We sell ready-built science models to schools and hobby shops. Teachers ask for a tabletop sun tracker: a small solar panel that turns about one upright axis to face the light.

1. Volume: 1,000 a year, built to order in small batches.
2. Size: within 180 mm wide, 150 mm deep and 160 mm high at every heading, charging lead apart. Mass at most 250 g, for the small-parcel rate.
3. The panel gives at least 0.3 W in full sun, square on. Pupils must see that it is making power, and the surplus goes back into the supply.
4. It follows the sun from 10° to 60° above the horizon, or a torch in a classroom, over at least 140° of turn. It settles within 15° of the light without hunting, and crosses its range in under 3 s.
5. If the light leads it past its range, it stops by itself, harms nothing and comes back when the light does.
6. It runs from its own 3.7 V rechargeable lithium supply for 30 lesson hours per charge, with the drive running a tenth of the time. It charges from a 5 V micro-USB phone lead. One switch in easy reach stops all movement.
7. It stands safely on a desk that slopes 10°, at any heading.
8. Indoor use, dry, 10 to 35 °C.
9. A teacher can trace how it works and repair it with a soldering iron, without programming.
10. Parts and labour: no more than 12 euros.

We are a small assembly shop with soldering and gluing benches. Local firms mould, print, mill, turn, bend sheet metal, cut sheet by laser or die, and make circuit boards. Hobby and electronics wholesalers deliver from stock.

## Design

**What the brief asks of the axis**

The range of 140° is less than a turn, so wires can cross the joint in a loop. Settling within 15° costs at most 1 − cos 15° = 3.4% of the light, so on-off control is good enough. The hard parts are stopping a light head without hunting, and doing it all for 12 euros.

**What turns, and what stands still**

| Option | For | Against |
|---|---|---|
| Hobby servo under the panel | holds an angle by itself | usually wants 4.8 V, and we have 3.7 V; needs a pulse circuit |
| Gear motor fixed to the base, panel on its shaft | two fewer wires cross the joint | the panel's board needs a bracket to hold a Ø5.4 shaft |
| Gear motor turning round its own fixed shaft | the board glues straight to the gearbox; a stock wheel holds the shaft | the motor's weight turns too |

I take the third. The stock yellow gear motor has a matching toy wheel, Ø65 x 26, whose hub fits the flatted shaft. Glued flat to the base, the wheel is a finished pedestal. The shaft enters its socket by 8.5 mm, and the gearbox turns 0.5 mm above the hub.

The cell and boards could ride on the head, so that fewer wires crossed the joint. But the cell alone would add some 46 g to a 75 g head, and the charging lead would swing with it. They stay on the base.

**Stopping inside the window**

The motor bridge leaves about 2.1 V of the 3.7 V. With a 118:1 gearbox that gives an estimated 20 rpm, or 120°/s, and the head should run on by up to 6°. The control window is about 16° wide. The common 48:1 version would turn 2.5 times as fast. Even if the overrun grew only in proportion, it would be 15°, nearly the whole window, so I take the slow one.

The torque needed on a 10° slope, with the head's 0.74 N acting about 9 mm behind the axis:

| Load | Working | N m |
|---|---|---|
| Slope | 0.74 × sin 10° × 0.009 | 0.0012 |
| Weight on the shaft's collar | 0.74 × 0.2 × 0.0032 | 0.0005 |
| Tipping of 0.0077 N m on the slope, taken by two bores 15.5 mm apart | 2 × 0.5 N × 0.2 × 0.0027 | 0.0005 |
| Total | | 0.002 |

The motor gives an estimated 0.01 N m running and 0.04 N m stalled. The rest is for bending the leads and, near the ends of travel, for pressing the limit switches' levers. The gearbox's own plain bores carry the head, so there is no separate turntable bearing.

**Seeing where the light is**

Two photoresistors sit 97 mm apart, one on each side of the panel. If both lay flat and unshaded they would see equal light at every angle, so each looks 15° outward. With the light 8° off, they receive cos 7° against cos 23°, a difference of 8%. The cells respond with roughly the 0.7 power, which makes 5%. With the sun 60° up, the same 5% takes 10° of error. A pair that itself differs by 5% shifts the window by 8°, and one batch doesn't rule that out. So each pair must be matched by meter, or the board given a trimmer, which isn't in the model yet.

A fin stands inboard of each sensor. With a low sun or a level torch, it starts to shade the sensor on the far side from about 17° of error, and the signal grows quickly.

A microcontroller would do the comparing, but it needs a program. A dual amplifier wired as a window comparator needs none, and a teacher can follow it with a meter; it and its resistors aren't drawn yet. Hysteresis keeps the motor free of current between steps.

**A panel that leans, but not far**

The Ø77 panel has ten strips of 4.5 x 52 mm: 2,340 mm² × 1 kW/m² × 17% = 0.4 W. It lights an LED and feeds the charger.

A fixed lean suits a sun above the horizon. The upper shaft end limits it, since it stands 9 mm above the gearbox just behind the card. At 10° the card's back clears the shaft by 1.8 mm, and the end-of-travel cam on it by 1.2 mm. At 20° they would collide.

**Ends of travel without a program**

A cam sits still on that upper shaft end. Two lever microswitches ride round it on the gearbox, one in each motor lead, and cut the motor at 81° either way. A diode across each lets current flow in the returning direction only.

The cam lifts the lever just 0.3 mm between 81° and 90°, less than the parts and the gluing scatter. So each switch is set to the cam while its glue is soft, and must open between 78° and 84°.

**Card, dies and stock parts**

Base and card together cover 257 cm².

| Sheet | Both pieces | Whole unit |
|---|---|---|
| 3 mm card, 0.7 g/cm³ | 54 g | 185 g |
| 3 mm acrylic | 92 g | 223 g |
| 2 mm aluminium | 139 g | 270 g, over the limit |

Acrylic would pass, but it adds weight to the head and each outline must be traced by laser. Card is cut in one stroke of a cheap steel-rule die. At 1,000 a year, and with 12 euros to spend, that also rules out moulds for our own pieces.

| Piece | Material | Process | What the process asks |
|---|---|---|---|
| Base, card | card, 3 mm | steel-rule die | plain outlines, 0.5 mm corners |
| Fins | card, 1.5 mm | steel-rule die | a rectangle |
| Limit cam | card, 3 mm | laser | suits its 1.7 mm web, too narrow for our die |
| Control board | FR4, 1.6 mm | drilled, soldered | 2.54 mm hole grid |
| Gear motor, wheel, panel, sensors, switches, charger, cell, thermistor, transistors, LED | as supplied | bought | hot glue, solder or a push fit |

**Supply**

In full sun the sensors take 4.2 V / (220 + 48 Ω) = 16 mA. The motor adds 0.14 A for a tenth of the time, 14 mA on average. Thirty hours need 0.9 Ah. An 18650 cell has 2 Ah, and its weight steadies the base. The charger is set to 0.3 A, which keeps its heat to about 0.5 W and its glue firm.

A sun tracker can't be kept out of hot sun, and by itself the charger can't sense the cell's temperature. So a thermistor, 10 kΩ at 25 °C, is glued to the cell and wired to the charger chip's temperature input, with 6.2 kΩ from there to the 5 V. The chip stops charging when this input is under 45% or over 80% of the 5 V. The thermistor then has 5.1 or 24.8 kΩ, at about 41 or 6 °C. Such cells may usually be charged from 0 to 45 °C.

A rocker switch at the left edge breaks the feed to the control board and so stops the motor.

**Eight wires across the joint**

A slip ring would cost more than the motor and buys nothing at this range. Six Ø1.3 leads run as a bundle from the back of the tyre to the gearbox's flank, in a loop of at least 70 mm that passes under everything that turns. The panel's two leads go down through the gearbox's tab and loop inside the wheel. Dabs of glue take the pull off the soldered ends.

**Assembly and repair**

1. Lift the charger chip's temperature leg, which the module ties to minus, and solder the 6.2 kΩ resistor to it. Glue the wheel to the base, then the wired control board, charger, rocker switch and LED.
2. Push the gear motor's shaft into the hub and press on the cam.
3. Glue and set the limit switches, then solder on their diodes.
4. Solder the panel's leads to it. Fit fins, sensors and panel to the card, and glue the card over the gearbox nose.
5. Solder the other leads and fix them all with glue.
6. Glue the thermistor to the cell. Connect and glue down the cell last, then test the unit under a lamp.

For repair, warm the glue and unsolder the leads. The motor pulls out of the hub. The motor bridge's four transistors lie on the control board's upper face, since no iron could reach them under the glued-down board. The board is two rows of holes longer for them.

**Check against the brief**

| Need | Verdict |
|---|---|
| 1,000 a year | met: about four a working day, put together by hand from cut sheet and stock parts |
| 180 x 150 x 160 mm | met: about 158 x 130 x 139 over the full swing |
| 250 g | met by estimate: 185 g |
| 0.3 W, visible | met by rating: 0.4 W square on, with an LED; charging from the surplus is to be tested |
| 140° of turn | met: 156° with both switches at their earliest setting |
| Within 15°, no hunting, light 10° to 60° up | not shown: steps should start at 8° to 10°, but at 16° to 20° on one side if the sensors differ by 5%; to be tested with matched pairs |
| Under 3 s | to be tested; 162° / 120°/s = 1.4 s |
| Stops and returns | missed with a full cell: 4.2 V leaves the motor about 2.6 V, so the 6° of overrun becomes some 7.4°, and a switch set at 84° lets the head pass the 90° allowed; the setting must move 3° earlier, which still leaves 150° of turn, and then be tested |
| 30 hours | met by calculation: 0.9 of 2 Ah |
| Micro-USB charging, one stop switch | met: the charger has the socket, and the switch on the left edge breaks the motor bridge's only feed |
| 10° slope | tipping met: centre of mass 36 mm high and 33 mm from the rear edge, so it can't tip before about 42°; sliding to be tested, as it needs a friction of tan 10° = 0.18 |
| 10 to 35 °C | to be tested, also for the hot glue behind the dark panel in full sun; in hot sun or cold, the thermistor on the cell should stop charging outside about 6 to 41 °C, which adds to the cost |
| Traced and repaired without programming | no program: met; repair to be tested, with the motor bridge's transistors in reach on the control board's upper face, where the amplifier must go too |
| 12 euros | not costed: parts and labour must be priced before release, above all the 20 leads soldered by hand; served by stock motor and wheel, die-cut card, glue and the analogue circuit |

The weak spots are mine. There is no tilt, so with the sun 60° up the panel gets only cos 50° = 64% of the light. The limit switches depend on careful hand setting. The leads flex at every swing, and their life is untested.

design.py (build123d, millimetres) builds the pieces and their assembly, and ends with product, the parts list, where each made piece names the folder of its shop programs. Its other words: bodies: what moves as one, the first standing still; joins: how the copies of a body hold; joints: a tree, each at 0 in the pose drawn; holds_by: the pair that keeps a setting, or hand, or load; couples: gears, screws, belts and cables; followers: pushed along until they touch; cables: drawn only; order: each copy with the way it comes from, and how far; show: about six seconds of the product at work; in_place: wound, tied or threaded where it sits; yearly: how many are made in a year; spec: the ratings, loads, sizes and flows of such a product; drives: what moves each axis; tools: tool points with their payload. Part 1 of 2:

FILE: design.py
"""Single-axis solar tracker: a gear motor walks round its own shaft, which stands in a toy wheel, and turns a solar panel to the light."""
import functools
import math

from build123d import *


# Base and card. The origin lies on the table, under the azimuth axis.
BOARD = 3
BOARD_CORNER = 0.5
BASE_LEFT, BASE_RIGHT, BASE_FRONT, BASE_REAR = -95, 50, -58, 33
EAR_RIGHT, EAR_REAR = -55, 54  # the ear that carries the charger
CARD_LEFT, CARD_RIGHT, CARD_H = -64, 59, 97
CARD_Y, CARD_Z, CARD_LEAN = -11, 43.3, 10  # its lower front edge, and its lean backward
NOTCH_W, NOTCH_H = 23, 11.3
SENSOR_X, SENSOR_UP = 48.5, 48
SENSOR_SPLAY = 15  # each looks this far outward, so that the two differ by 5% when the light is 8 degrees off (10 under a sun 60 degrees up)
SENSOR_HOLE, SENSOR_HOLE_X = 4.4, SENSOR_X - 0.6  # takes both leads
FIN_X, FIN_UP, FIN_H, FIN_T = 43, 49.5, 14.5, 1.5
FIN_OUT = 12  # from 17 degrees off, its shadow adds to that difference

PANEL_D, PANEL_X, PANEL_UP, PANEL_RIM = 77, 1.5, 56.5, 1
PANEL_BACKING, PANEL_T = 1, 2.8
PANEL_GAP = 1.5  # the glue leaves this room for the leads
PANEL_PAD_X, PANEL_PAD_DOWN = 6, 20
STRIPS, STRIP_PITCH, STRIP_W, STRIP_L, STRIP_T = 10, 5.2, 4.5, 52, 0.2
FINGERS, FINGER_PITCH, FINGER_W = 3, 1.4, 0.16
BUS_W, BUS_LINK = 1.6, 0.6
LDR_D, LDR_T, LDR_FILM = 5.6, 2, 0.1
LDR_PITCH, LDR_LEAD, LEAD_D = 3.4, 6, 0.5

# Wheel: the toy wheel that is sold for TT gear motors
WHEEL_D, WHEEL_W = 65, 26
RIM_R, RIM_BORE_R, RIM_SEAT_R, HUB_WALL = 24, 21, 22.4, 1.4
BOSS_R, BOSS_H, BOSS_FOOT_R, BOSS_FOOT_Z = 7, 31.5, 10, 19.5
DISH_Z = 9  # where the spokes meet the rim
SPOKES, SPOKE_W, SPOKE_RIB, WINDOW_IN, WINDOW_OUT = 5, 8, 2.5, 12, 19.4
SOCKET_R, SOCKET_PLAY = 4, 0.05
CRUSH_R, CRUSH = 0.3, 0.05  # only these ribs grip the shaft, and stand this far into it: it goes in by hand
TYRE_W, TREAD = 25, 1
TYRE_WALL, TYRE_GRIP = 1.6, 0.2  # its beads are stretched by this on the rim
CROWN_ARC, SIDEWALL_R = 23, 28.3  # the angle that the crown spans, and where shoulder and sidewall meet
BLOCKS, BLOCK_W, BLOCK_SKEW, GROOVE, ROW_H = 28, 5.6, 1.8, 1.3, 5.2
SIDE_BEAD, TIE_BAR = 0.4, 0.8  # the ring round each sidewall, and the bars between the shoulder blocks

# Gearbox of the TT gear motor, which is bought whole. Its origin is on the output axis in the seam; the motor lies at +y.
BOX_Z = 44.4
BOX_W, BOX_T, BOX_NOSE, BOX_CORNER, BOX_WALL, BOX_EDGE, DRAFT = 22.5, 18.8, 11.2, 6, 1.3, 1, 1
BOX_BACK, NECK_END, NECK_T = 25.8, 37, 17.4
TAB_W, TAB_T, TAB_L, TAB_HOLE = 5, 1.3, 5.2, 3
MOUNT_X, MOUNT_Y, MOUNT_D = 8.75, 20.5, 3  # TT pattern, two M3 holes 17.5 apart
SCREW_X, SCREW_Y, SCREW_D, SCREW_L, SCREW_HEAD, SCREW_SINK, SCREW_PILOT = 5.2, 22.8, 2.2, 16, 4.2, 1.9, 1.7
PEG_X, PEG_Y, PEG_D, PEG_L = 8.2, -8.1, 1.6, 2
NUB_D, NUB_H = 4, 2  # holds the idler pin's end
LUG_Y, LUG_W, LUG_T, LUG_LIP, LUG_GAP = 31, 4, 1.2, 1.4, 0.8  # hook for the strap
STRAP_T, STRAP_W, STRAP_END, STRAP_EYE, STRAP_WEB, STRAP_BEND, STRAP_HOLE = 0.5, 7, 10, (4.8, 3.5), 2.5, 1.5, 3
STRAP_PULL = 0.5  # it is this much too short, and presses the motor home with about 2 N
SHAFT_D, SHAFT_FLATS, SHAFT_OUT = 5.4, 3.7, 9  # TT output shaft
PIN_D, IDLER_L, CORE_L = 2, 18, 32
RUN, SHAFT_RUN, SLIP, END_PLAY = 0.05, 0.1, 0.02, 0.25  # play of gears, output shaft and idler pin, and end float: each mesh keeps a contact ratio over 1.1
PRESS, KNURL_D, KNURL_L, KNURL_TEETH = 0.02, 2.04, 4, 12  # acetal on steel is strained by 1%, some 25 MPa, and a fine straight knurl carries the torque
VENT_D = 1.4  # each such bore ends in a shoulder that the steel is pressed home to, and goes on at this size
BUSH_R, COLLAR_R, HUB_R = 3.85, 3.7, 2

# Gear train, 3 x 4 x 32/13 x 4 = 118:1, sold as 1:120: (teeth, profile shift) of each toothing
MODULE, PRESSURE_ANGLE, BACKLASH = 0.5, 20, 0.1
MOTOR_PINION, CROWN_TEETH = (8, 0.4), 24
SMALL_PINION, BIG_WHEEL = (9, 0.4), (36, -0.4)  # second and fourth stage
PINION, WHEEL = (13, 0.3), (32, -0.3)  # third stage
FACE_W, PINION_L, PINION_GAP = 2, 5, 5
CROWN_RADII, CROWN_DISC = (5.7, 6, 6.5, 7), 1.2
SECOND_Z, THIRD_Z, OUTPUT_Z, BUSH_Z, CROWN_TOP = -0.8, -5, -7.4, 4, 5.2  # undersides of the wheels and of the upper bush
IDLER_Y = MODULE * (PINION[0] + WHEEL[0]) / 2
BOX_FLOOR = BOX_T / 2 - BOX_WALL
SHAFT_END = BOX_T / 2 + SHAFT_OUT
SHAFT_SHOULDER = BOX_T / 2 + 0.2  # where the flats begin
SOCKET_FLOOR = BOX_Z - SHAFT_END - BOARD
CROWN_TIP = MODULE * (MOTOR_PINION[0] / 2 + MOTOR_PINION[1] - 0.9)
CROWN_ROOT = CROWN_TIP + 2.15 * MODULE
CROWN_FOOT = SECOND_Z - 0.2
SECOND_FOOT = THIRD_Z - 0.1
IDLER_FOOT = BOX_WALL - BOX_T / 2 - NUB_H

# Motor, size 130
CAN_D, CAN_FLATS, CAN_L, CAN_WALL, CAN_BOSS_D, CAN_BOSS_H, CAN_TAB = 20, 15, 20.5, 0.5, 6.1, 1.6, 2
MOTOR_L, CAP_BOSS_D, CAP_BOSS_H, ROTOR_OUT, ROTOR_TAIL = 25, 9.5, 2, 9.5, 0.8
MAGNET_R, MAGNET_L, MAGNET_W, STACK_R, STACK_L, STACK_Z, POLES = 6.8, 12, 11, 6.5, 8, -9, 3
COMMUTATOR_R, BRUSH_Z, BRUSH_T, TERMINAL_X, TERMINAL_Y = 1.8, -22, 0.2, 6, 10
STRAP_BACK = BOX_BACK + MOTOR_L + CAP_BOSS_H - STRAP_PULL

# Ends of travel: a cam stands still on the upper shaft end, and opens one of two lever microswitches that ride on the gearbox behind the card
SWING = 90  # either way: a switch opens at 81, and the head has run out before this
CAM_R, CAM_REACH, CAM_NOSE_R = 4.3, 6.3, 1.5
CAM_GRIP = 0.15  # more than the cut scatters: the card's edge crushes as it is pushed on the shaft
CAM_LEAN = math.asin((CAM_R - CAM_NOSE_R) / (CAM_REACH - CAM_NOSE_R))  # of its straight flanks
LIMIT_X, LIMIT_Y, LIMIT_TURN = 12.2, 4.3, 10  # the left switch's holes, and how far it is then turned toward the card; each is set to the cam as it is glued
LIMIT_L, LIMIT_H, LIMIT_T, LIMIT_FOOT, LIMIT_HOLES, LIMIT_HOLE = 12.8, 6.5, 5.8, 1.5, 6.5, 2  # subminiature microswitch 13 x 6
LEVER_X, LEVER_Y, LEVER_L, LEVER_W, LEVER_T, LEVER_LIFT, LEVER_TRAVEL = -5.4, 5.3, 10.8, 3.2, 0.3, 12.5, 10.5  # it switches after 7.5 degrees
PLUNGER_X, PLUNGER_D, LIMIT_PITCH, LIMIT_PIN = -1.5, 1.6, 5.08, (0.5, 3.5, 1.2)
LIMIT_GLUE_Y = 2.5
DIODE_D, DIODE_L, DIODE_LEAD, DIODE_UP = 2.7, 5.2, 0.8, 2.4  # DO-41

# What lies on the base
CELL_D, CELL_L, CELL_X, CELL_REAR = 18.6, 67, -70.6, 20  # 18650 cell at its thickest, with a protection board under its minus end
BUTTON_R, BUTTON_H, RING_T = 3.3, 1.2, 0.3  # its plus pole, and the fish paper round it
TAPE, TAPE_LAP, TAPE_PITCH, TAPE_END, PLEATS, WIRE_ENTRY = 0.25, 0.1, 20, 0.8, 9, 58
TAG_W, TAG_T, CELL_BED = 3, 0.15, 0.3
THERMISTOR_D, THERMISTOR_L, THERMISTOR_BED, THERMISTOR_AT, THERMISTOR_LANE = 3, 4, 0.2, 14, 0.75  # a bead on the cell's upper left flank, that far from the minus pole
PITCH, COLUMNS, ROWS, PERF_HOLE, PERF_T, PERF_X, PERF_Y = 2.54, 11, 8, 1, 1.6, -47.9, 15.5  # 0.1 inch perfboard
PERF_LIFT = 2  # room for the solder joints
BRIDGE_ROWS, BRIDGE_COLUMNS = 2, (3.5, 5.5, 7.5, 9.5)  # more rows in front, where the motor bridge's transistors lie on the upper face, each between four holes
WIRE_PADS = {"plus": (4, 5), "minus": (1, 4), "motor a": (2, 1), "motor b": (8, 2), "left sensor": (8, 3), "right sensor": (8, 4), "sensor feed": (1, 5), "sensor return": (2, 4),
             "panel": (4, 7), "charge": (9, 7), "lamp": (0, 0), "lamp return": (7, 1)}  # column and row
UNDRILLED = {(column, row) for columns, rows in (((2, 3, 4, 5, 6), (2, 3)), ((5, 6, 7), (5, 6)), ((2, 3), (6,)), ((7,), (4,))) for column in columns for row in rows}  # surface-mount parts lie here
CHARGER_W, CHARGER_L, CHARGER_T, CHARGER_X, CHARGER_Y = 22.5, 18, 1.2, -83, 44.5
CHARGER_PADS = {"IN+": (9.5, 7), "IN-": (-9.5, 7), "OUT-": (9.5, 1.5), "B+": (9.5, -7), "B-": (5.5, -7), "OUT+": (-9.5, -7)}
CHARGER_CHIPS = [(-1.5, 0.5, 4.9, 3.9, 1.5), (5, -3, 2.9, 3, 1.1), (0.5, -5.5, 3, 1.6, 1.1)]  # TP4056, FS8205 and DW01A: x, y and size
CHARGER_PASSIVES = [(-8.5, 3.5), (-8.5, 0.5), (-8.5, -2.5), (-5.5, -5), (-3, -5), (3.5, 1.5), (5.5, 1.5), (4, 5.5), (6, 5.5), (9.5, 4.2), (9.5, -2.5), (-3.3, 4.2)]  # the last is added: 6.2 kilohm from the chip's temperature leg to 5 V
TEMP_LEG = -3.3, 3.5  # where that resistor meets the leg
SOLDER_H = 0.5
USB_X, USB_W, USB_H, USB_L, USB_OUT, USB_MOUTH = -2.5, 7.8, 2.7, 7, 4.5, (6.9, 1.85)  # micro-USB B
SWITCH_Y, SWITCH_L, SWITCH_W, SWITCH_RIM, SWITCH_BODY, SWITCH_TILT = 26, 15, 10.5, 1.5, (13.2, 8.2, 10.5), 11
SWITCH_TABS, SWITCH_TAB, SWITCH_WING, SWITCH_FOOT = (0, 5), (0.8, 2.8, 5), 5.6, 2.5
LED_X, LED_Y, LED_TURN, LED_D, LED_L, LED_FLANGE, LED_LEG, LED_BED = -42, -43, 8, 5, 8.6, 5.8, 13, 0.3
WIRE_D, WIRE_BEND = 1.3, 4
LANE_PITCH, LANE_Z, DAB_H = 2, 0.85, 2.6  # leads lie side by side in the dabs of glue that relieve their solder joints
SENSOR_DAB_UP, MOTOR_DAB_Y, PANEL_DAB_X, PANEL_DAB_DOWN = 35.5, 18.5, 1.2, 33.5
LOOM_PITCH, LOOM_DAB_R = 1.4, 4.5  # the six leads to motor and sensors run as a bundle of three by two
LOOM_AT, LOOM_R, LOOM_Z = 112, 34.5, 21.5  # where it is glued to the back of the tyre
FLANK_X, FLANK_Y = -13.2, 17  # where it is glued to the gearbox's flank
LOOP_Z, LOOP_BEND = 31.8, 5  # between them it passes over the tyre and under all that turns, and bends up
RIM_DAB_AT, RIM_DAB_R = 143, 26  # where the panel's leads are glued to the wheel

FROM_BELOW = (Align.CENTER, Align.CENTER, Align.MIN)
FROM_ABOVE = (Align.CENTER, Align.CENTER, Align.MAX)
SLOPE = math.tan(math.radians(DRAFT))


def level(z):
    return Plane.XY.offset(z)


def polar(r, angle):
    return r * math.cos(angle), r * math.sin(angle)


def pair(x, y, z=0):
    return (-x, y, z), (x, y, z)


def flatted(d, flats):
    """A circle with two flats that face +y and -y."""
    with BuildSketch() as section:
        Circle(d / 2)
        Rectangle(d, flats, mode=Mode.INTERSECT)
    return section.sketch


# ---------------------------------------------------------------- base and card

def base_outline():
    return [(BASE_LEFT, BASE_FRONT), (BASE_RIGHT, BASE_FRONT), (BASE_RIGHT, BASE_REAR), (EAR_RIGHT, BASE_REAR), (EAR_RIGHT, EAR_REAR), (BASE_LEFT, EAR_REAR)]


def card_outline():
    half = NOTCH_W / 2
    return [(CARD_LEFT, 0), (-half, 0), (-half, NOTCH_H), (half, NOTCH_H), (half, 0), (CARD_RIGHT, 0), (CARD_RIGHT, CARD_H), (CARD_LEFT, CARD_H)]


def make_base():
    with BuildPart() as base:
        with BuildSketch() as plan:
            Polygon(*base_outline(), align=None)
            fillet(plan.vertices(), BOARD_CORNER)
        extrude(amount=BOARD)
    return base.part


def make_card():
    """Its front is z = 0."""
    with BuildPart() as card:
        with BuildSketch() as plan:
            Polygon(*card_outline(), align=None)
            fillet(plan.vertices(), BOARD_CORNER)
            with Locations(*pair(SENSOR_HOLE_X, SENSOR_UP)):
                Circle(SENSOR_HOLE / 2, mode=Mode.SUBTRACT)
        extrude(amount=-BOARD)
    return card.part


def make_fin():
    with BuildPart() as fin:
        with BuildSketch():
            RectangleRounded(FIN_OUT, FIN_H, BOARD_CORNER)
        extrude(amount=FIN_T)
    return fin.part


# ---------------------------------------------------------------- wheel

def dish_line(down=0):
    """The top of the dished spokes and of the boss, from the rim inward, or a line that far inside their wall."""
    return [(RIM_BORE_R, DISH_Z - 1.4 * down), (BOSS_FOOT_R - 0.4 * down, BOSS_FOOT_Z - down), (BOSS_R + 0.3 - down, BOSS_FOOT_Z + 1 - 0.7 * down), (BOSS_R - down, BOSS_H - down)]


def make_wheel_hub():
    with BuildPart() as hub:
        with BuildSketch(Plane.XZ) as rim:
            Polygon((RIM_BORE_R, 0), (RIM_R, 0), (RIM_R, HUB_WALL - 0.2), (RIM_SEAT_R, HUB_WALL), (RIM_SEAT_R, WHEEL_W - HUB_WALL), (RIM_R, WHEEL_W - HUB_WALL + 0.2),
                    (RIM_R, WHEEL_W), (RIM_BORE_R, WHEEL_W), (RIM_BORE_R - 0.3, DISH_Z), align=None)
            chamfer([v for v in rim.vertices().group_by(Axis.Y)[-1]], 0.3)
        revolve(axis=Axis.Z)
        with BuildSketch(Plane.XZ) as dish:  # dish, hollow boss, and the socket's tube that hangs in it
            Polygon(*dish_line(), (0, BOSS_H), (0, SOCKET_FLOOR - HUB_WALL), (SOCKET_R - 0.15, SOCKET_FLOOR - HUB_WALL), (SOCKET_R, BOSS_H - HUB_WALL), *dish_line(HUB_WALL)[::-1], align=None)
            fillet(dish.vertices().filter_by_position(Axis.X, SOCKET_R / 2, WINDOW_IN), 0.5)
        revolve(axis=Axis.Z)
        with BuildSketch() as windows:
            Circle(WINDOW_OUT)
            Circle(WINDOW_IN, mode=Mode.SUBTRACT)
            with PolarLocations(WINDOW_OUT, SPOKES, start_angle=-90):
                Rectangle(WINDOW_OUT, SPOKE_W, mode=Mode.SUBTRACT)
            fillet(windows.vertices(), 1.5)
        extrude(amount=WHEEL_W, mode=Mode.SUBTRACT)
        with BuildPart(mode=Mode.PRIVATE) as rib:  # one along each spoke
            for r, z in ((BOSS_R - 0.3, BOSS_FOOT_Z + 0.8), (BOSS_FOOT_R, BOSS_FOOT_Z), (RIM_BORE_R, DISH_Z)):
                with BuildSketch(Plane.YZ.offset(r)):
                    with Locations((0, z - 0.6)):
                        Trapezoid(HUB_WALL, SPOKE_RIB + 0.6, 88, align=(Align.CENTER, Align.MIN))
            loft(ruled=True)
        with PolarLocations(0, SPOKES, start_angle=-90):
            add(rib.part)
        with BuildSketch(level(SOCKET_FLOOR)):  # socket for the TT shaft
            add(flatted(SHAFT_D + SOCKET_PLAY, SHAFT_FLATS + SOCKET_PLAY))
        extrude(amount=BOSS_H, mode=Mode.SUBTRACT)
        chamfer(hub.faces().sort_by(Axis.Z)[-1].inner_wires()[0].edges(), 0.4)
        with BuildSketch(level(SOCKET_FLOOR)):  # crush ribs: two on each flat, one at each end
            behind = 2 * (CRUSH_R - CRUSH)
            with GridLocations(SHAFT_D / 2.5, SHAFT_FLATS + behind, 2, 2):
                Circle(CRUSH_R)
            with GridLocations(SHAFT_D + behind, 0, 2, 1):
                Circle(CRUSH_R)
        extrude(amount=BOSS_H - SOCKET_FLOOR - 1)
        Cylinder(SCREW_D / 2, 2 * BOSS_H, mode=Mode.SUBTRACT)  # for the screw that a car would have
    return hub.part


def tyre_section(inset, sidewall, bead):
    """An outline in (radius, height from the middle): crown and shoulders that far under the tread, then in through the points of the sidewall and bead."""
    shoulder, below = polar(WHEEL_D / 2 - inset, math.radians(CROWN_ARC / 2)), lambda point: (point[0], -point[1])
    with BuildSketch() as section:
        with BuildLine():
            crown = ThreePointArc(below(shoulder), (WHEEL_D / 2 - inset, 0), shoulder)
            TangentArc(shoulder, sidewall, tangent=crown % 1)
            TangentArc(below(shoulder), below(sidewall), tangent=-(crown % 0))
            Polyline(sidewall, *bead, *map(below, bead[::-1]), below(sidewall))
        make_face()
    return section.sketch


@functools.cache
def make_tyre():
    """Its middle is z = 0. Two rows of slanted blocks form a chevron, and a row of plain ones runs over each shoulder."""
    root, side, flange = WHEEL_D / 2 - TREAD, TYRE_W / 2, WHEEL_W / 2 - HUB_WALL
    edge, seat = side - 0.6, RIM_SEAT_R - TYRE_GRIP
    inner, outer, half, skew = GROOVE / 2, GROOVE / 2 + ROW_H, BLOCK_W / 2, BLOCK_SKEW / 2
    carcass = tyre_section(TREAD, (SIDEWALL_R, edge), [(RIM_R, side), (RIM_R, flange + 0.2), (seat, flange)])
    tread = tyre_section(0, (SIDEWALL_R + 1.1, edge), [(seat, edge)])
    air = tyre_section(TREAD + TYRE_WALL, (SIDEWALL_R - 1.2, edge - TYRE_WALL + 0.1), [(seat, flange - TYRE_WALL)])
    buried = tyre_section(TREAD + 0.6, (SIDEWALL_R - 0.5, edge - 0.6), [(seat, edge - 0.6)])  # the blocks are rooted this deep
    with BuildPart() as chevron:
        with BuildSketch(Plane.XZ):
            add(tread)
        revolve(axis=Axis.Z)
        with BuildSketch(Plane.XZ.offset(root - 1.2)) as pattern:
            Polygon((skew - half, inner), (skew + half, inner), (half - skew, outer), (-half - skew, outer), align=None)
            fillet(pattern.vertices(), 0.5)
            mirror(about=Plane.XZ)
        extrude(amount=2 * BLOCK_W, mode=Mode.INTERSECT)
    with BuildPart() as shoulders:
        with BuildSketch(Plane.XZ.rotated((0, 0, -90 - math.degrees((half + skew) / root)))) as band:
            add(tread)
            add(buried, mode=Mode.SUBTRACT)
            with Locations((SIDEWALL_R + 1.3, 0)):
                Rectangle(WHEEL_D, WHEEL_W, align=(Align.MAX, Align.CENTER), mode=Mode.SUBTRACT)
            Rectangle(2 * WHEEL_D, 2 * (outer + GROOVE), mode=Mode.SUBTRACT)
            fillet(band.vertices().group_by(Axis.X)[-1], 0.4)
        revolve(axis=Axis.Z, revolution_arc=math.degrees(BLOCK_W / root))
    with BuildPart() as bars:
        with Locations(*[(SIDEWALL_R + 1.3, 0, way * (edge - 1)) for way in (-1, 1)]):
            Box(TIE_BAR, 2 * GROOVE, TIE_BAR, rotation=(0, 45, 0))
    with BuildPart() as tyre:
        with BuildSketch(Plane.XZ):
            add(carcass)
            with Locations(*[(SIDEWALL_R, way * (edge - 0.1)) for way in (-1, 1)]):
                Circle(SIDE_BEAD)
            add(air, mode=Mode.SUBTRACT)
        revolve(axis=Axis.Z)
        with PolarLocations(0, BLOCKS):
            add([*chevron.solids(), *shoulders.solids()])
        with PolarLocations(0, BLOCKS, start_angle=-90 - math.degrees((half + skew) / root - BLOCK_W / root / 2) + 180 / BLOCKS):
            add(bars.solids())
    return tyre.part


# ---------------------------------------------------------------- gears

def involute(angle):
    return math.tan(angle) - angle


def half_tooth(teeth, shift, r):
    """Half the angle that a tooth spans at radius r."""
    alpha = math.radians(PRESSURE_ANGLE)
    base = MODULE * teeth / 2 * math.cos(alpha)
    thickness = MODULE * (math.pi / 2 + 2 * shift * math.tan(alpha)) - BACKLASH / 2
    return thickness / (MODULE * teeth) + involute(alpha) - involute(math.acos(min(base / r, 1)))


def spur(teeth, shift):
    """An involute toothing with a tooth on +y. Pinions under 12 teeth are topped, to keep a land."""
    pitch = MODULE * teeth / 2
    root, tip = pitch + MODULE * (shift - 1.25), pitch + MODULE * (shift + (0.8 if teeth < 12 else 1))
    start = max(root, pitch * math.cos(math.radians(PRESSURE_ANGLE)))
    radii = [start + (tip - start) * (k / 4) ** 1.5 for k in range(5)]
    step, foot, edges = 2 * math.pi / teeth, half_tooth(teeth, shift, start), []
    for middle in (math.pi / 2 + k * step for k in range(teeth)):
        up, down = ([Vector(polar(r, middle + way * half_tooth(teeth, shift, r))) for r in radii] for way in (-1, 1))
        gap = [polar(root, middle + turn) for turn in (foot, step / 2, step - foot)]
        edges += [Edge.make_spline(up), Edge.make_three_point_arc(up[-1], polar(tip, middle), down[-1]), Edge.make_spline(down[::-1]), Edge.make_three_point_arc(*gap)]
        if start > root:
            edges += [Edge.make_line(polar(root, middle - foot), up[0]), Edge.make_line(down[0], gap[0])]
    with BuildSketch() as toothing:
        add(Face(Wire(edges)))
    return toothing.sketch


def crown_tooth():
    """At each radius the crown is the rack that rolls on the motor's pinion, so its flanks lean more toward the rim."""
    with BuildPart() as tooth:
        for r in CROWN_RADII:
            rolling = r * MOTOR_PINION[0] / CROWN_TEETH
            lean = math.tan(math.acos(MODULE * MOTOR_PINION[0] / 2 * math.cos(math.radians(PRESSURE_ANGLE)) / rolling))
            half = math.pi * r / CROWN_TEETH - rolling * half_tooth(*MOTOR_PINION, rolling) - BACKLASH / 2
            at_tip, at_root = (half + (z - rolling) * lean for z in (CROWN_TIP, CROWN_ROOT))
            with BuildSketch(Plane.YZ.offset(r)):
                Polygon((-at_tip, CROWN_TIP), (at_tip, CROWN_TIP), (at_root, CROWN_ROOT), (-at_root, CROWN_ROOT), align=None)
        loft(ruled=True)
    return tooth.part


def stepped_bore(depth):
    """Takes a steel pin up to that far from z = 0, either way."""
    with BuildPart() as bore:
        Cylinder((PIN_D - PRESS) / 2, 2 * depth)
        Cylinder(VENT_D / 2, 2 * SHAFT_END)
    return bore.part


def make_motor_pinion():
    with BuildPart() as pinion:
        extrude(spur(*MOTOR_PINION), PINION_L)
        add(stepped_bore(ROTOR_OUT - PINION_GAP), mode=Mode.SUBTRACT)
        chamfer(pinion.faces().sort_by(Axis.Z)[0].inner_wires()[0].edges(), 0.2)
    return pinion.part


def make_crown_gear():
    with BuildPart() as gear:
        with Locations((0, 0, CROWN_ROOT)):
            Cylinder(CROWN_RADII[-1] + 0.1, CROWN_DISC, align=FROM_BELOW)
            Cylinder(HUB_R, CROWN_TOP - CROWN_ROOT, align=FROM_BELOW)
        with PolarLocations(0, CROWN_TEETH, start_angle=180 / CROWN_TEETH):
            add(crown_tooth())
        with BuildSketch(level(CROWN_FOOT)):
            add(spur(*SMALL_PINION))
        extrude(amount=CROWN_ROOT - CROWN_FOOT)
        Cylinder((PIN_D + RUN) / 2, BOX_T, mode=Mode.SUBTRACT)
    return gear.part


def compound_gear(wheel, pinion, wheel_z, foot, top):
    """A wheel with a pinion under it and a hub on top, free on a pin."""
    with BuildPart() as gear:
        with BuildSketch(level(wheel_z)):
            add(spur(*wheel))
        extrude(amount=FACE_W)
        with BuildSketch(level(foot)):
            add(spur(*pinion))
        extrude(amount=wheel_z - foot)
        with Locations((0, 0, wheel_z)):
            Cylinder(HUB_R, top - wheel_z, align=FROM_BELOW)
        Cylinder((PIN_D + RUN) / 2, BOX_T, mode=Mode.SUBTRACT)
    return gear.part


def make_second_gear():
    return compound_gear(BIG_WHEEL, PINION, SECOND_Z, SECOND_FOOT, SECOND_Z + FACE_W + 0.4)


def make_third_gear():
    return compound_gear(WHEEL, SMALL_PINION, THIRD_Z, 0.3 - BOX_FLOOR, CROWN_FOOT)


def shaft_end(start, way):
    """Round in the shell's bore, then flatted, with a lead-in; it points up (1) or down (-1)."""
    with BuildPart() as end:
        with Locations((0, 0, (start + way * SHAFT_END) / 2)):
            Cylinder(SHAFT_D / 2, abs(way * SHAFT_END - start))
        with Locations(*[(0, side * (SHAFT_FLATS + SHAFT_D) / 2, way * (SHAFT_SHOULDER + SHAFT_OUT / 2)) for side in (1, -1)]):
            Box(SHAFT_D, SHAFT_D, SHAFT_OUT, mode=Mode.SUBTRACT)
        chamfer(end.edges().group_by(Axis.Z)[-(way > 0)], 0.3)
    return end.part


def make_output_gear():
    with BuildPart() as gear:
        with BuildSketch(level(OUTPUT_Z)):
            add(spur(*BIG_WHEEL))
        extrude(amount=FACE_W)
        with Locations((0, 0, END_PLAY - BOX_FLOOR)):
            Cylinder(COLLAR_R, OUTPUT_Z + BOX_FLOOR, align=FROM_BELOW)  # thrust collar
        with Locations((0, 0, OUTPUT_Z)):
            Cylinder(SHAFT_D / 2, SECOND_FOOT - 0.1 - OUTPUT_Z, align=FROM_BELOW)  # the second gear settles on this
        add(shaft_end(OUTPUT_Z, -1))
        add(stepped_bore(CORE_L / 2), mode=Mode.SUBTRACT)
        chamfer(gear.faces().sort_by(Axis.Z)[-1].inner_wires()[0].edges(), 0.3)
    return gear.part


def make_shaft_sleeve():
    with BuildPart() as sleeve:
        add(shaft_end(SECOND_Z + FACE_W + 0.4 + END_PLAY, 1))
        with Locations((0, 0, BUSH_Z)):
            Cylinder(COLLAR_R, 1.2, align=FROM_ABOVE)  # the turning head rests on this collar
        add(stepped_bore(CORE_L / 2), mode=Mode.SUBTRACT)
        chamfer(sleeve.faces().sort_by(Axis.Z)[0].inner_wires()[0].edges(), 0.3)
    return sleeve.part


def dowel(length):
    with BuildPart() as pin:
        Cylinder(PIN_D / 2, length, align=FROM_BELOW)
        chamfer(pin.edges().filter_by(GeomType.CIRCLE), 0.2)
    return pin.part


def make_idler_pin():
    return dowel(IDLER_L)


def knurl():
    """The ridges of a straight knurl, about z = 0."""
    with BuildPart() as ridges:
        with BuildSketch():
            Polygon(*[polar(PIN_D - KNURL_D / 2 if k % 2 else KNURL_D / 2, math.pi * k / KNURL_TEETH) for k in range(2 * KNURL_TEETH)], align=None)
        extrude(amount=KNURL_L / 2, both=True)
    return ridges.part


def make_shaft_core():
    with BuildPart() as core:
        add(dowel(CORE_L))
        with Locations((0, 0, KNURL_L / 2 + 0.5), (0, 0, CORE_L - KNURL_L / 2 - 0.5)):
            add(knurl())
    return core.part


# ---------------------------------------------------------------- gearbox shells

def case_body(inset=0):
    """Half of the gear case above the seam, or what lies that far inside its skin."""
    with BuildPart() as case:
        with BuildSketch() as plan:
            with Locations((0, (BOX_BACK - BOX_NOSE) / 2)):
                Rectangle(BOX_W - 2 * inset, BOX_BACK + BOX_NOSE - 2 * inset)
            fillet(plan.vertices().group_by(Axis.Y)[0], BOX_CORNER - inset)
        extrude(amount=BOX_T / 2 - inset, taper=DRAFT)
        fillet(case.edges().group_by(Axis.Z)[-1], BOX_EDGE if not inset else 0.4)
    return case.part


def neck_body(d, flats, start, end, draft=DRAFT):
    """Half of a flatted round along y, above the seam, with draft on its ends."""
    with BuildPart() as neck:
        with BuildSketch(Plane.XZ.offset(-start)):
            add(flatted(d, flats))
        extrude(amount=start - end)
        with BuildSketch(Plane.YZ):
            with Locations(((start + end) / 2, 0)):
                Trapezoid(end - start, flats / 2 + 1, 90 - draft, align=(Align.CENTER, Align.MIN))
        extrude(amount=d, both=True, mode=Mode.INTERSECT)
    return neck.part


def motor_pocket(end):
    return neck_body(CAN_D + 0.1, CAN_FLATS + 0.1, BOX_BACK - 0.12, end)


def cored(d, z_open=0):
    """A hole through a shell, d at the floor and a little wider toward the seam."""
    with BuildPart() as pin:
        with Locations((0, 0, z_open)):
            Cone(d / 2 + 0.6 * SLOPE * (BOX_FLOOR - z_open), d / 2, BOX_FLOOR - z_open, align=FROM_BELOW)
            Cylinder(d / 2, BOX_T, align=FROM_BELOW)
    return pin.part


def post(r, z_open, z_root=BOX_FLOOR + 0.3):
    """A drafted boss that hangs from the shell's floor."""
    with BuildPart() as boss:
        with Locations((0, 0, z_open)):
            Cone(r, r + (z_root - z_open) * SLOPE, z_root - z_open, align=FROM_BELOW)
    return boss.part


@functools.cache
def half_shell():
    """What both shells share. The seam is z = 0, the outside is up."""
    with BuildPart() as bosses:
        with Locations(*pair(MOUNT_X, MOUNT_Y)):
            add(post(MOUNT_D / 2 + 1, 0))
        with Locations(*pair(SCREW_X, SCREW_Y)):
            add(post(SCREW_D - 0.1, 0))
        with Locations(*pair((SCREW_X + BOX_W / 2) / 2, (MOUNT_Y + BOX_BACK) / 2 + 0.3)):  # fills the corner behind them
            add(post(2.6, 0))
        with Locations(*pair(PEG_X, PEG_Y)):
            add(post(PEG_D / 2 + 1.1, 0))
        add(case_body(BOX_WALL / 2), mode=Mode.INTERSECT)
    with BuildPart() as shell:
        add(case_body())
        add(neck_body(BOX_W - 0.1, NECK_T, BOX_BACK - 0.6, NECK_END))
        add(case_body(BOX_WALL), mode=Mode.SUBTRACT)
        add(bosses.part)
        add(motor_pocket(NECK_END + 1), mode=Mode.SUBTRACT)
        with Locations(Location((0, BOX_BACK, 0), (90, 0, 0))):
            Cylinder(CAN_BOSS_D / 2 + 0.05, 2 * CAN_BOSS_H + 0.4, mode=Mode.SUBTRACT)  # centres it
        with BuildSketch() as tab:
            with Locations((0, 0.5 - BOX_NOSE)):
                Rectangle(TAB_W, TAB_L + 0.5, align=(Align.CENTER, Align.MAX))
            fillet(tab.vertices().group_by(Axis.Y)[0], 0.8)
            with Locations((0, -BOX_NOSE - TAB_L / 2)):
                Circle(TAB_HOLE / 2, mode=Mode.SUBTRACT)
        extrude(amount=TAB_T)
        with BuildSketch(Plane.YZ):  # hook for the strap
            foot, under = NECK_T / 2, NECK_T / 2 + LUG_GAP
            Polygon((LUG_Y, foot), (LUG_Y + LUG_T, foot), (LUG_Y + LUG_T, under + 0.4), (LUG_Y + LUG_T - 0.7, under + LUG_T), (LUG_Y - LUG_LIP, under + LUG_T), (LUG_Y - LUG_LIP, under), (LUG_Y, under), align=None)
        extrude(amount=LUG_W / 2, both=True)
        with Locations((0, LUG_Y, NECK_T / 2)):  # the core reaches the hook's underside through this window
            Box(LUG_W + 0.8, LUG_LIP + 0.6, 2 * BOX_WALL, align=(Align.CENTER, Align.MAX, Align.MAX), mode=Mode.SUBTRACT)
        with Locations(*pair(MOUNT_X, MOUNT_Y)):
            add(cored(MOUNT_D), mode=Mode.SUBTRACT)
        with Locations(*pair(MOUNT_X + 0.3, BOX_BACK - 2)):  # cores out the corner
            Cone(0.95, 0.85, BOX_FLOOR - 0.6, align=FROM_BELOW, mode=Mode.SUBTRACT)
    return shell.part


def make_upper_shell():
    with BuildPart() as shell:
        add(half_shell())
        add(post(BUSH_R, BUSH_Z))
        add(cored(SHAFT_D + SHAFT_RUN, BUSH_Z), mode=Mode.SUBTRACT)
        with Locations((0, 0, BUSH_Z)):
            Cone((SHAFT_D + SHAFT_RUN) / 2 + 0.3, (SHAFT_D + SHAFT_RUN) / 2, 0.3, align=FROM_BELOW, mode=Mode.SUBTRACT)
        with Locations((0, IDLER_Y)):
            add(post(HUB_R + 0.1, CROWN_TOP + END_PLAY))
            Cylinder((PIN_D + SLIP) / 2, 2 * (IDLER_FOOT + IDLER_L + 2 * END_PLAY), mode=Mode.SUBTRACT)
        with Locations((0, IDLER_Y, CROWN_TOP + END_PLAY)):
            Cone((PIN_D + SLIP) / 2 + 0.3, (PIN_D + SLIP) / 2, 0.3, align=FROM_BELOW, mode=Mode.SUBTRACT)
        with Locations((0, IDLER_Y + CROWN_RADII[1])):  # backs the crown's rim, so that it can't tip out of mesh
            add(post(BOX_WALL / 2, CROWN_ROOT + CROWN_DISC + END_PLAY))
        with Locations(*pair(SCREW_X, SCREW_Y)):
            add(cored(SCREW_PILOT), mode=Mode.SUBTRACT)
        with Locations(*pair(PEG_X, PEG_Y)):
            Cylinder(PEG_D / 2, PEG_L, align=FROM_ABOVE)
        chamfer(shell.edges().group_by(Axis.Z)[0], 0.3)
    return shell.part


def make_lower_shell():
    """Built outside up, like the upper one, and turned over in the product."""
    with BuildPart() as shell:
        add(half_shell())
        with BuildPart(mode=Mode.PRIVATE) as pads:  # under the sunk screw heads
            with Locations(*pair(SCREW_X, SCREW_Y)):
                add(post(SCREW_HEAD / 2 + 1, BOX_T / 2 - SCREW_SINK - BOX_WALL))
            add(case_body(BOX_WALL / 2), mode=Mode.INTERSECT)
        add(pads.part)
        with Locations(*pair(MOUNT_X, MOUNT_Y)):
            add(cored(MOUNT_D), mode=Mode.SUBTRACT)
        Cylinder((SHAFT_D + SHAFT_RUN) / 2, BOX_T, mode=Mode.SUBTRACT)
        with Locations((0, 0, BOX_FLOOR)):
            Cone((SHAFT_D + SHAFT_RUN) / 2 + 0.3, (SHAFT_D + SHAFT_RUN) / 2, 0.3, align=FROM_BELOW, mode=Mode.SUBTRACT)
        with Locations((0, IDLER_Y, BOX_FLOOR - 0.3)):
            Cylinder(NUB_D / 2, BOX_WALL, align=FROM_BELOW)  # the third gear stands on this
        with Locations((0, IDLER_Y, BOX_T / 2)):
            Cone(NUB_D / 2 + 0.1, NUB_D / 2, NUB_H, align=FROM_BELOW)
        with Locations((0, IDLER_Y)):
            Cylinder((PIN_D + SLIP) / 2, -2 * IDLER_FOOT, mode=Mode.SUBTRACT)
        with Locations(*pair(SCREW_X, SCREW_Y)):
            add(cored(SCREW_D + 0.1), mode=Mode.SUBTRACT)
        with Locations(*pair(SCREW_X, SCREW_Y, BOX_T / 2)):
            Cylinder(SCREW_HEAD / 2 + 0.1, SCREW_SINK, align=FROM_ABOVE, mode=Mode.SUBTRACT)
        with Locations(*pair(PEG_X, PEG_Y)):
            Cylinder(PEG_D / 2 + 0.05, 2 * (PEG_L + 1), mode=Mode.SUBTRACT)
    return shell.part


def make_shell_screw():
    with BuildPart() as screw:
        Cylinder(SCREW_HEAD / 2, SCREW_SINK - 0.1, align=FROM_BELOW)
        fillet(screw.edges().group_by(Axis.Z)[-1], 0.8)
        Cylinder(SCREW_D / 2, SCREW_L - 1.8, align=FROM_ABOVE)
        with Locations((0, 0, -SCREW_L)):
            Cone(0.2, SCREW_D / 2, 1.8, align=FROM_BELOW)
        with Locations((0, 0, SCREW_SINK)):  # cross recess
            Box(2.2, 0.5, 2.2, mode=Mode.SUBTRACT)
            Box(0.5, 2.2, 2.2, mode=Mode.SUBTRACT)
    return screw.part


def strap_leg():
    """One leg of the strap, seen flat, as far as the motor's end."""
    with BuildSketch() as leg:
        with Locations((0, LUG_Y - STRAP_WEB)):
            RectangleRounded(STRAP_END, STRAP_EYE[1] + 2 * STRAP_WEB, 1, align=(Align.CENTER, Align.MIN))
        with Locations((0, LUG_Y)):
            Rectangle(STRAP_W, STRAP_BACK + STRAP_T - LUG_Y, align=(Align.CENTER, Align.MIN))
            RectangleRounded(*STRAP_EYE, 0.3, align=(Align.CENTER, Align.MIN), mode=Mode.SUBTRACT)
    return leg.sketch


def make_motor_strap():
    """A U round the motor's end, with an eye at each tip and a hole for the rotor's tail."""
    with BuildPart() as strap:
        with BuildSketch(Plane.YZ):
            with Locations((STRAP_BACK + STRAP_T, 0)):
                RectangleRounded(STRAP_BACK, NECK_T + 2 * STRAP_T, STRAP_BEND + STRAP_T, align=(Align.MAX, Align.CENTER))
            with Locations((STRAP_BACK, 0)):
                RectangleRounded(2 * STRAP_BACK, NECK_T, STRAP_BEND, align=(Align.MAX, Align.CENTER), mode=Mode.SUBTRACT)
        extrude(amount=STRAP_END, both=True)
        extrude(strap_leg(), BOX_T, both=True, mode=Mode.INTERSECT)
        with Locations(Location((0, STRAP_BACK, 0), (90, 0, 0))):
            Cylinder(STRAP_HOLE / 2, 4 * STRAP_T, mode=Mode.SUBTRACT)
    return strap.part


# ---------------------------------------------------------------- motor: front face at z = 0, shaft toward +z, terminals toward +y

def can_tabs():
    """Two tabs at the can's rim, which hold the end cap."""
    with BuildPart() as tabs:
        with BuildSketch(level(-CAN_L)):
            Circle(CAN_D / 2)
            Circle(CAN_D / 2 - CAN_WALL, mode=Mode.SUBTRACT)
            Rectangle(CAN_D, CAN_TAB, mode=Mode.INTERSECT)
        extrude(amount=-CAN_TAB)
    return tabs.part


def make_motor_can():
    with BuildPart() as can:
        extrude(flatted(CAN_D, CAN_FLATS), -CAN_L)
        fillet(can.edges().group_by(Axis.Z)[-1], 0.9)
        Cylinder(CAN_BOSS_D / 2, CAN_BOSS_H, align=FROM_BELOW)
        with BuildSketch(level(-CAN_WALL)):
            add(flatted(CAN_D - 2 * CAN_WALL, CAN_FLATS - 2 * CAN_WALL))
        extrude(amount=-CAN_L, mode=Mode.SUBTRACT)
        Cylinder(CAN_BOSS_D / 2 - CAN_WALL, 2 * (CAN_BOSS_H - CAN_WALL), mode=Mode.SUBTRACT)
        Cylinder(PIN_D / 2 + 0.4, 2 * CAN_BOSS_H, mode=Mode.SUBTRACT)
        add(can_tabs())
    return can.part


def make_motor_bush():
    with BuildPart() as bush:
        Cylinder(CAN_BOSS_D / 2 - CAN_WALL, 2 * (CAN_BOSS_H - CAN_WALL))
        Cylinder(PIN_D / 2 + 0.02, 2 * CAN_BOSS_H, mode=Mode.SUBTRACT)
    return bush.part


def make_motor_magnet():
    with BuildPart() as magnet:
        with BuildSketch(level(STACK_Z)):
            Circle(CAN_D / 2 - CAN_WALL)
            Circle(MAGNET_R, mode=Mode.SUBTRACT)
            Rectangle(CAN_D, MAGNET_W, align=(Align.MIN, Align.CENTER), mode=Mode.INTERSECT)
        extrude(amount=MAGNET_L / 2, both=True)
    return magnet.part


def make_magnet_spring():
    """A flat U under the can's flat that spreads the two magnets."""
    with BuildPart() as spring:
        with BuildSketch(Plane.XZ.offset(-MAGNET_W / 2)):
            with Locations((0, STACK_Z)):
                RectangleRounded(MAGNET_W, MAGNET_L - 2, 2)
            with Locations((0, STACK_Z - 2.6)):
                RectangleRounded(MAGNET_W - 1.2, MAGNET_L + 2, 1.4, mode=Mode.SUBTRACT)
        extrude(amount=MAGNET_W / 2 - CAN_FLATS / 2 + CAN_WALL)
        Cylinder(MAGNET_R, 2 * CAN_L, mode=Mode.SUBTRACT)
    return spring.part


def make_motor_brush():
    """A leaf that lies on the commutator, with its solder tag outside the cap."""
    with BuildPart() as brush:
        with BuildSketch(level(BRUSH_Z)):
            r, t = COMMUTATOR_R, BRUSH_T
            Polygon((r, -2), (r + t, -2), (r + t, 2), (TERMINAL_X + t, 4), (TERMINAL_X + t, TERMINAL_Y), (TERMINAL_X, TERMINAL_Y), (TERMINAL_X, 4 + t / 2), (r, 2 + t / 2), align=None)
        extrude(amount=1, both=True)
        with Locations(Location((TERMINAL_X, TERMINAL_Y - 1, BRUSH_Z), (0, 90, 0))):
            Cylinder(0.45, 1, mode=Mode.SUBTRACT)
    return brush.part


def brush_places():
    return Location(), Location((0, 0, 2 * BRUSH_Z), (0, 180, 0))


def make_motor_cap():
    with BuildPart() as cap:
        with BuildSketch(level(-CAN_L)):
            add(flatted(CAN_D, CAN_FLATS))
        extrude(amount=CAN_L - MOTOR_L)
        fillet(cap.edges().group_by(Axis.Z)[0], 1.5)
        with BuildSketch(level(-CAN_L)):  # spigot in the can
            add(flatted(CAN_D - 2 * CAN_WALL, CAN_FLATS - 2 * CAN_WALL))
        extrude(amount=2)
        with Locations((0, 0, -MOTOR_L)):
            Cylinder(CAP_BOSS_D / 2, CAP_BOSS_H, align=FROM_ABOVE)
        with BuildSketch(level(1.2 - MOTOR_L)):
            add(flatted(CAN_D - 3.4, CAN_FLATS - 3.4))
        extrude(amount=CAN_L, mode=Mode.SUBTRACT)
        Cylinder(PIN_D / 2 + 0.02, 3 * MOTOR_L, mode=Mode.SUBTRACT)  # rear bearing
        with Locations(*pair(CAN_D / 2, 0, -CAN_L)):  # notches for the can's tabs
            Box(2 * CAN_WALL + 0.2, CAN_TAB + 0.1, CAN_TAB + 0.1, align=FROM_ABOVE, mode=Mode.SUBTRACT)
        with Locations(*brush_places()):
            add(make_motor_brush(), mode=Mode.SUBTRACT)
    return cap.part


def make_rotor():
    """Shaft and three-pole stack."""
    with BuildPart() as rotor:
        with Locations((0, 0, ROTOR_OUT)):
            Cylinder(PIN_D / 2, ROTOR_OUT + MOTOR_L + CAP_BOSS_H + ROTOR_TAIL, align=FROM_ABOVE)
        chamfer(rotor.edges().filter_by(GeomType.CIRCLE), 0.2)
        with Locations((0, 0, ROTOR_OUT - KNURL_L / 2 - 0.3)):
            add(knurl())
        with BuildSketch(level(STACK_Z)):
            Circle(STACK_R)
            Circle(STACK_R - 1, mode=Mode.SUBTRACT)
            with PolarLocations(STACK_R, POLES, start_angle=180 / POLES):
                Rectangle(4, 1.8, mode=Mode.SUBTRACT)
            with PolarLocations(STACK_R / 2, POLES):
                Rectangle(STACK_R - 1, 2)
            Circle(PIN_D)
        extrude(amount=STACK_L / 2, both=True)
        with Locations((0, 0, CAN_WALL - CAN_BOSS_H - 0.1)):
            Cylinder(PIN_D / 2 + 0.5, 2, align=FROM_ABOVE)  # thrust collar
    return rotor.part


def make_rotor_coil():
    with BuildPart() as coil:
        with BuildSketch(Plane.YZ.offset(PIN_D + 0.1)):
            with Locations((0, STACK_Z)):
                RectangleRounded(5.4, STACK_L + 3.4, 1.7)
                Rectangle(2, STACK_L, mode=Mode.SUBTRACT)
        extrude(amount=2.6)
    return coil.part


def make_commutator():
    with BuildPart() as commutator:
        with Locations((0, 0, 1.3 - MOTOR_L)):
            Cylinder(COMMUTATOR_R, 6, align=FROM_BELOW)
            with PolarLocations(COMMUTATOR_R, POLES):
                Box(0.6, 0.3, 6, align=FROM_BELOW, mode=Mode.SUBTRACT)
        with Locations((0, 0, 7.3 - MOTOR_L)):
            Cylinder(2 * COMMUTATOR_R, 1, align=FROM_BELOW)  # the coils' ends are soldered here
        Cylinder(PIN_D / 2, 2 * MOTOR_L, mode=Mode.SUBTRACT)
    return commutator.part


# ---------------------------------------------------------------- ends of travel: a switch lies on z = 0, its lever toward +y and hinged at -x

def make_limit_cam():
    """Its nose points backward, toward +y."""
    with BuildPart() as cam:
        with BuildSketch():
            Circle(CAM_R)
            with Locations((0, CAM_REACH - CAM_NOSE_R)):
                Circle(CAM_NOSE_R)
            hub, nose = Vector(polar(CAM_R, CAM_LEAN)), Vector(0, CAM_REACH - CAM_NOSE_R) + Vector(polar(CAM_NOSE_R, CAM_LEAN))
            Polygon((hub.X, hub.Y), (nose.X, nose.Y), (-nose.X, nose.Y), (-hub.X, hub.Y), align=None)
            add(flatted(SHAFT_D - CAM_GRIP, SHAFT_FLATS - CAM_GRIP), mode=Mode.SUBTRACT)  # for the TT shaft
        extrude(amount=BOARD)
    return cam.part


def make_limit_switch():
    top = LIMIT_H - LIMIT_FOOT
    with BuildPart() as case:
        with Locations((0, top - LIMIT_H / 2)):
            Box(LIMIT_L, LIMIT_H, LIMIT_T, align=FROM_BELOW)
        chamfer(case.edges().filter_by(Axis.Z), 0.4)
        with Locations(*pair(LIMIT_HOLES / 2, 0)):
            Cylinder(LIMIT_HOLE / 2, 2 * LIMIT_T, mode=Mode.SUBTRACT)
        with Locations((PLUNGER_X, top, LIMIT_T / 2)):  # the plunger's guide
            Box(PLUNGER_D + 0.9, 5.6, PLUNGER_D + 0.1, mode=Mode.SUBTRACT)
        with Locations((LEVER_X, LEVER_Y, LIMIT_T / 2)):  # groove for the lever's hinge
            Cylinder(2 * LEVER_T + 0.05, LEVER_W + 0.2, mode=Mode.SUBTRACT)
    return case.part


def make_limit_lever():
    """At rest, with the plunger that follows it."""
    foot, under = LIMIT_H - LIMIT_FOOT - 1, LEVER_Y + (PLUNGER_X - LEVER_X) * math.tan(math.radians(LEVER_LIFT)) - 0.1
    with BuildPart() as lever:
        with Locations(Location((LEVER_X, LEVER_Y, LIMIT_T / 2), (0, 0, LEVER_LIFT))):
            Cylinder(2 * LEVER_T, LEVER_W)
            Box(LEVER_L, LEVER_T, LEVER_W, align=(Align.MIN, Align.CENTER, Align.CENTER))
        with Locations(Location((PLUNGER_X, under, LIMIT_T / 2), (90, 0, 0))):
            Cylinder(PLUNGER_D / 2, under - foot, align=FROM_BELOW)
    return lever.part


def make_limit_pins():
    """Common at the lever's hinge, then normally open and normally closed."""
    with BuildPart() as pins:
        with Locations((0, -LIMIT_FOOT - LIMIT_PIN[1] / 2, LIMIT_T / 2)):
            with GridLocations(LIMIT_PITCH, 0, 3, 1):
                Box(*LIMIT_PIN)
    return pins.part


def make_limit_diode():
    """Along x, with both leads bent down to the tops of the outer pins at z = 0."""
    with BuildPart() as diode:
        with BuildLine(Plane.XZ) as leads:
            FilletPolyline((-LIMIT_PITCH, 0), (-LIMIT_PITCH, DIODE_UP), (LIMIT_PITCH, DIODE_UP), (LIMIT_PITCH, 0), radius=1)
        with BuildSketch(Plane((-LIMIT_PITCH, 0, 0))):
            Circle(DIODE_LEAD / 2)
        sweep(path=leads.line)
        with Locations(Location((0, 0, DIODE_UP), (0, 90, 0))):
            Cylinder(DIODE_D / 2, DIODE_L)
    return diode.part


# ---------------------------------------------------------------- solar panel and sensors: backs at z = 0

def strip_field():
    with BuildSketch() as field:
        with GridLocations(STRIP_PITCH, 0, STRIPS, 1):
            Rectangle(STRIP_W, STRIP_L)
    return field.sketch


def busbar_plan():
    with BuildSketch() as bar:
        with GridLocations(STRIP_PITCH, 0, STRIPS, 1):
            Rectangle(STRIP_W, BUS_W)
        Rectangle(STRIPS * STRIP_PITCH + 1, BUS_LINK)
    return bar.sketch


def finger_plan():
    with BuildSketch() as lines:
        with GridLocations(STRIP_PITCH, 0, STRIPS, 1):
            with GridLocations(FINGER_PITCH, 0, FINGERS, 1):
                Rectangle(FINGER_W, STRIP_L - 1)
        add(busbar_plan(), mode=Mode.SUBTRACT)
    return lines.sketch


def make_panel_backing():
    with BuildPart() as backing:
        Cylinder(PANEL_D / 2, PANEL_BACKING, align=FROM_BELOW)
    return backing.part


def make_panel_pad():
    with BuildPart() as pad:
        Cylinder(2.5, 0.2, align=FROM_ABOVE)
    return pad.part


def make_panel_coat():
    """The poured epoxy, with its rounded edge; the strips lie flush with its face."""
    with BuildPart() as coat:
        with BuildSketch(Plane.XZ):
            with BuildLine():
                edge = PANEL_D / 2 - PANEL_RIM
                Polyline((edge - 3, PANEL_T), (0, PANEL_T), (0, PANEL_BACKING), (edge, PANEL_BACKING))
                TangentArc((edge - 3, PANEL_T), (edge, PANEL_BACKING), tangent=(1, 0))
            make_face()
        revolve(axis=Axis.Z)
        with BuildSketch(level(PANEL_T)):
            add(strip_field())
            add(busbar_plan())
        extrude(amount=-STRIP_T, mode=Mode.SUBTRACT)
    return coat.part


def make_panel_strips():
    with BuildPart() as strips:
        with BuildSketch(level(PANEL_T)):
            add(strip_field())
            add(busbar_plan(), mode=Mode.SUBTRACT)
            add(finger_plan(), mode=Mode.SUBTRACT)
        extrude(amount=-STRIP_T)
    return strips.part


def make_panel_fingers():
    with BuildPart() as fingers:
        with BuildSketch(level(PANEL_T)):
            add(finger_plan())
        extrude(amount=-STRIP_T)
    return fingers.part


def make_panel_busbar():
    with BuildPart() as busbar:
        with BuildSketch(level(PANEL_T)):
            add(busbar_plan())
        extrude(amount=-STRIP_T)
    return busbar.part

def film_plan():
    """The cadmium sulphide that shows round the two comb electrodes and winds between them."""
    with BuildSketch() as film:
        Circle(LDR_D / 2)
        Circle(LDR_D / 2 - 0.35, mode=Mode.SUBTRACT)
        with GridLocations(0.62, 0, 7, 1):
            Rectangle(0.32, 2.6)
        with Locations(*[(0.62 * (k - 2.5), 1.15 * (-1) ** k) for k in range(6)]):
            Rectangle(0.94, 0.3)
        with Locations((-2.2, -1.15), (2.2, 1.15)):
            Rectangle(0.6, 0.3)
        Circle(LDR_D / 2, mode=Mode.INTERSECT)
    return film.sketch


def make_photoresistor():
    """Ceramic disc with its electrodes and two leads."""
    with BuildPart() as sensor:
        Cylinder(LDR_D / 2, LDR_T, align=FROM_BELOW)
        with BuildSketch(level(LDR_T)):
            add(film_plan())
        extrude(amount=-LDR_FILM, mode=Mode.SUBTRACT)
        with GridLocations(0, LDR_PITCH, 1, 2):
            Cylinder(LEAD_D / 2, LDR_LEAD, align=FROM_ABOVE)
    return sensor.part


def make_photoresistor_film():
    with BuildPart() as film:
        with BuildSketch(level(LDR_T)):
            add(film_plan())
        extrude(amount=-LDR_FILM)
    return film.part


# ---------------------------------------------------------------- cell: minus pole at z = 0, plus toward +z, its top toward +y

def make_cell():
    with BuildPart() as cell:
        Cylinder(CELL_D / 2, CELL_L - BUTTON_H, align=FROM_BELOW)
        chamfer(cell.edges().filter_by(GeomType.CIRCLE), 0.5)
        Cylinder(BUTTON_R, CELL_L, align=FROM_BELOW)
    return cell.part


def make_cell_ring():
    """Fish paper over the can's shoulder, which is the minus pole."""
    with BuildPart() as ring:
        with BuildSketch(level(CELL_L - BUTTON_H)):
            Circle(CELL_D / 2 - 0.5)
            Circle(BUTTON_R + 0.2, mode=Mode.SUBTRACT)
        extrude(amount=RING_T)
    return ring.part


def make_plus_tag():
    """Nickel strip that lies within the plus pole; only the lead's insulation passes the can."""
    with BuildPart() as tag:
        with Locations((0, 0, CELL_L)):
            Box(TAG_W, 1.8 * TAG_W, TAG_T, align=FROM_BELOW)
    return tag.part


def plus_lead():
    """The yellow lead under the tape, as (y, z): from the tag, round the shoulder, to where it comes out."""
    side, end = CELL_D / 2 + 1, CELL_L + TAG_T + WIRE_D / 2
    return [(0, end), (side - WIRE_BEND, end), (side, end - WIRE_BEND), (side, WIRE_ENTRY)]


def round_plus_lead(d):
    with BuildPart() as tube:
        tag, bend, side, entry = plus_lead()
        with BuildLine(Plane.YZ) as way:
            Line(tag, bend)
            TangentArc(bend, side, tangent=(1, 0))
            Line(side, entry)
        with BuildSketch(Plane((0, *tag), z_dir=(0, 1, 0))):
            Circle(d / 2)
        sweep(path=way.line)
    return tube.part


def make_minus_tag():
    with BuildPart() as tag:
        Box(TAG_W, 2 * TAG_W, TAG_T, align=FROM_ABOVE)
    return tag.part


def make_thermistor():
    """The bead, along z; its insulated leads come out toward -z."""
    with BuildPart() as bead:
        Cylinder(THERMISTOR_D / 2, THERMISTOR_L)
        fillet(bead.edges().filter_by(GeomType.CIRCLE), 0.6)
    return bead.part


@functools.cache
def make_cell_tape():
    r = CELL_D / 2 + TAPE
    with BuildPart() as tape:
        with Locations((0, 0, -TAPE_END)):
            Cylinder(r, CELL_L + 2 * TAPE_END, align=FROM_BELOW)
        fillet(tape.edges().group_by(Axis.Z)[0], 1.6)
        fillet(tape.edges().group_by(Axis.Z)[-1], 2.6)
        with BuildPart(mode=Mode.PRIVATE) as laps:  # each turn laps over the last, on a slant
            with Locations(*[Location((0, 0, TAPE_PITCH * (k + 0.6)), (0, 15, 0)) for k in range(3)]):
                Box(2 * CELL_D, 2 * CELL_D, TAPE_PITCH / 2)
            Cylinder(r + TAPE_LAP, 2 * CELL_L, mode=Mode.INTERSECT)
        add(laps.part)
        with Locations((0, 0, CELL_L + TAPE_END)):  # it is gathered in pleats over the front pole
            with PolarLocations(r - 2.4, PLEATS):
                with Locations(Location((0, 0, -0.1), (45, 0, 25))):
                    Box(4.4, 0.6, 0.6, mode=Mode.SUBTRACT)
            with Locations(Location((0, 0, 0), (0, 0, 8)), Location((-0.5, -3.6, 0), (0, 0, -14)), Location((0.5, 3.6, 0), (0, 0, -6))):  # and folded across it
                Box(1.1 * r, 0.3 * r, 0.5, rotation=(10, 0, 0))
        add(round_plus_lead(WIRE_D + 0.1 + 2 * TAPE + 0.3))  # the ridge over the yellow lead
        for inside in (make_cell(), make_cell_ring(), make_plus_tag(), make_minus_tag(), round_plus_lead(WIRE_D + 0.1)):
            add(inside, mode=Mode.SUBTRACT)
        Cylinder(TAG_W / 2, 2 * TAPE_END, align=FROM_ABOVE, mode=Mode.SUBTRACT)
    return tape.part


# ---------------------------------------------------------------- boards, switch and lamp

def hole_at(column, row):
    """A hole of the perfboard, from the middle of the eight rows behind the motor bridge."""
    return (column - (COLUMNS - 1) / 2) * PITCH, (row - (ROWS - 1) / 2) * PITCH


def make_control_board():
    """Perfboard, snapped off along rows of holes at the front and the rear."""
    with BuildPart() as board:
        with BuildSketch():
            with Locations((0, -BRIDGE_ROWS * PITCH / 2)):
                Rectangle((COLUMNS + 1) * PITCH, (ROWS + 1 + BRIDGE_ROWS) * PITCH)
            with Locations(*[hole_at(column, row) for column in range(COLUMNS) for row in range(-1 - BRIDGE_ROWS, ROWS + 1) if (column, row) not in UNDRILLED]):
                Circle(PERF_HOLE / 2, mode=Mode.SUBTRACT)
        extrude(amount=PERF_T)
    return board.part


def make_bridge_transistor():
    """SOT-23; the lone leg is the collector."""
    with BuildPart() as transistor:
        Box(2.9, 1.3, 1, align=FROM_BELOW)
        with Locations((-0.95, -0.9), (0.95, -0.9), (0, 0.9)):
            Box(0.4, 0.7, 0.5, align=FROM_BELOW)
    return transistor.part


def make_charger_board():
    with BuildPart() as board:
        Box(CHARGER_W, CHARGER_L, CHARGER_T, align=FROM_BELOW)
    return board.part


def make_charger_chips():
    with BuildPart() as chips:
        for x, y, *size in CHARGER_CHIPS:
            with Locations((x, y, CHARGER_T)):
                Box(*size, align=FROM_BELOW)
        with Locations(*[(x, y, CHARGER_T) for x, y in CHARGER_PASSIVES]):
            Box(0.8, 0.9, 0.5, align=FROM_BELOW)
    return chips.part
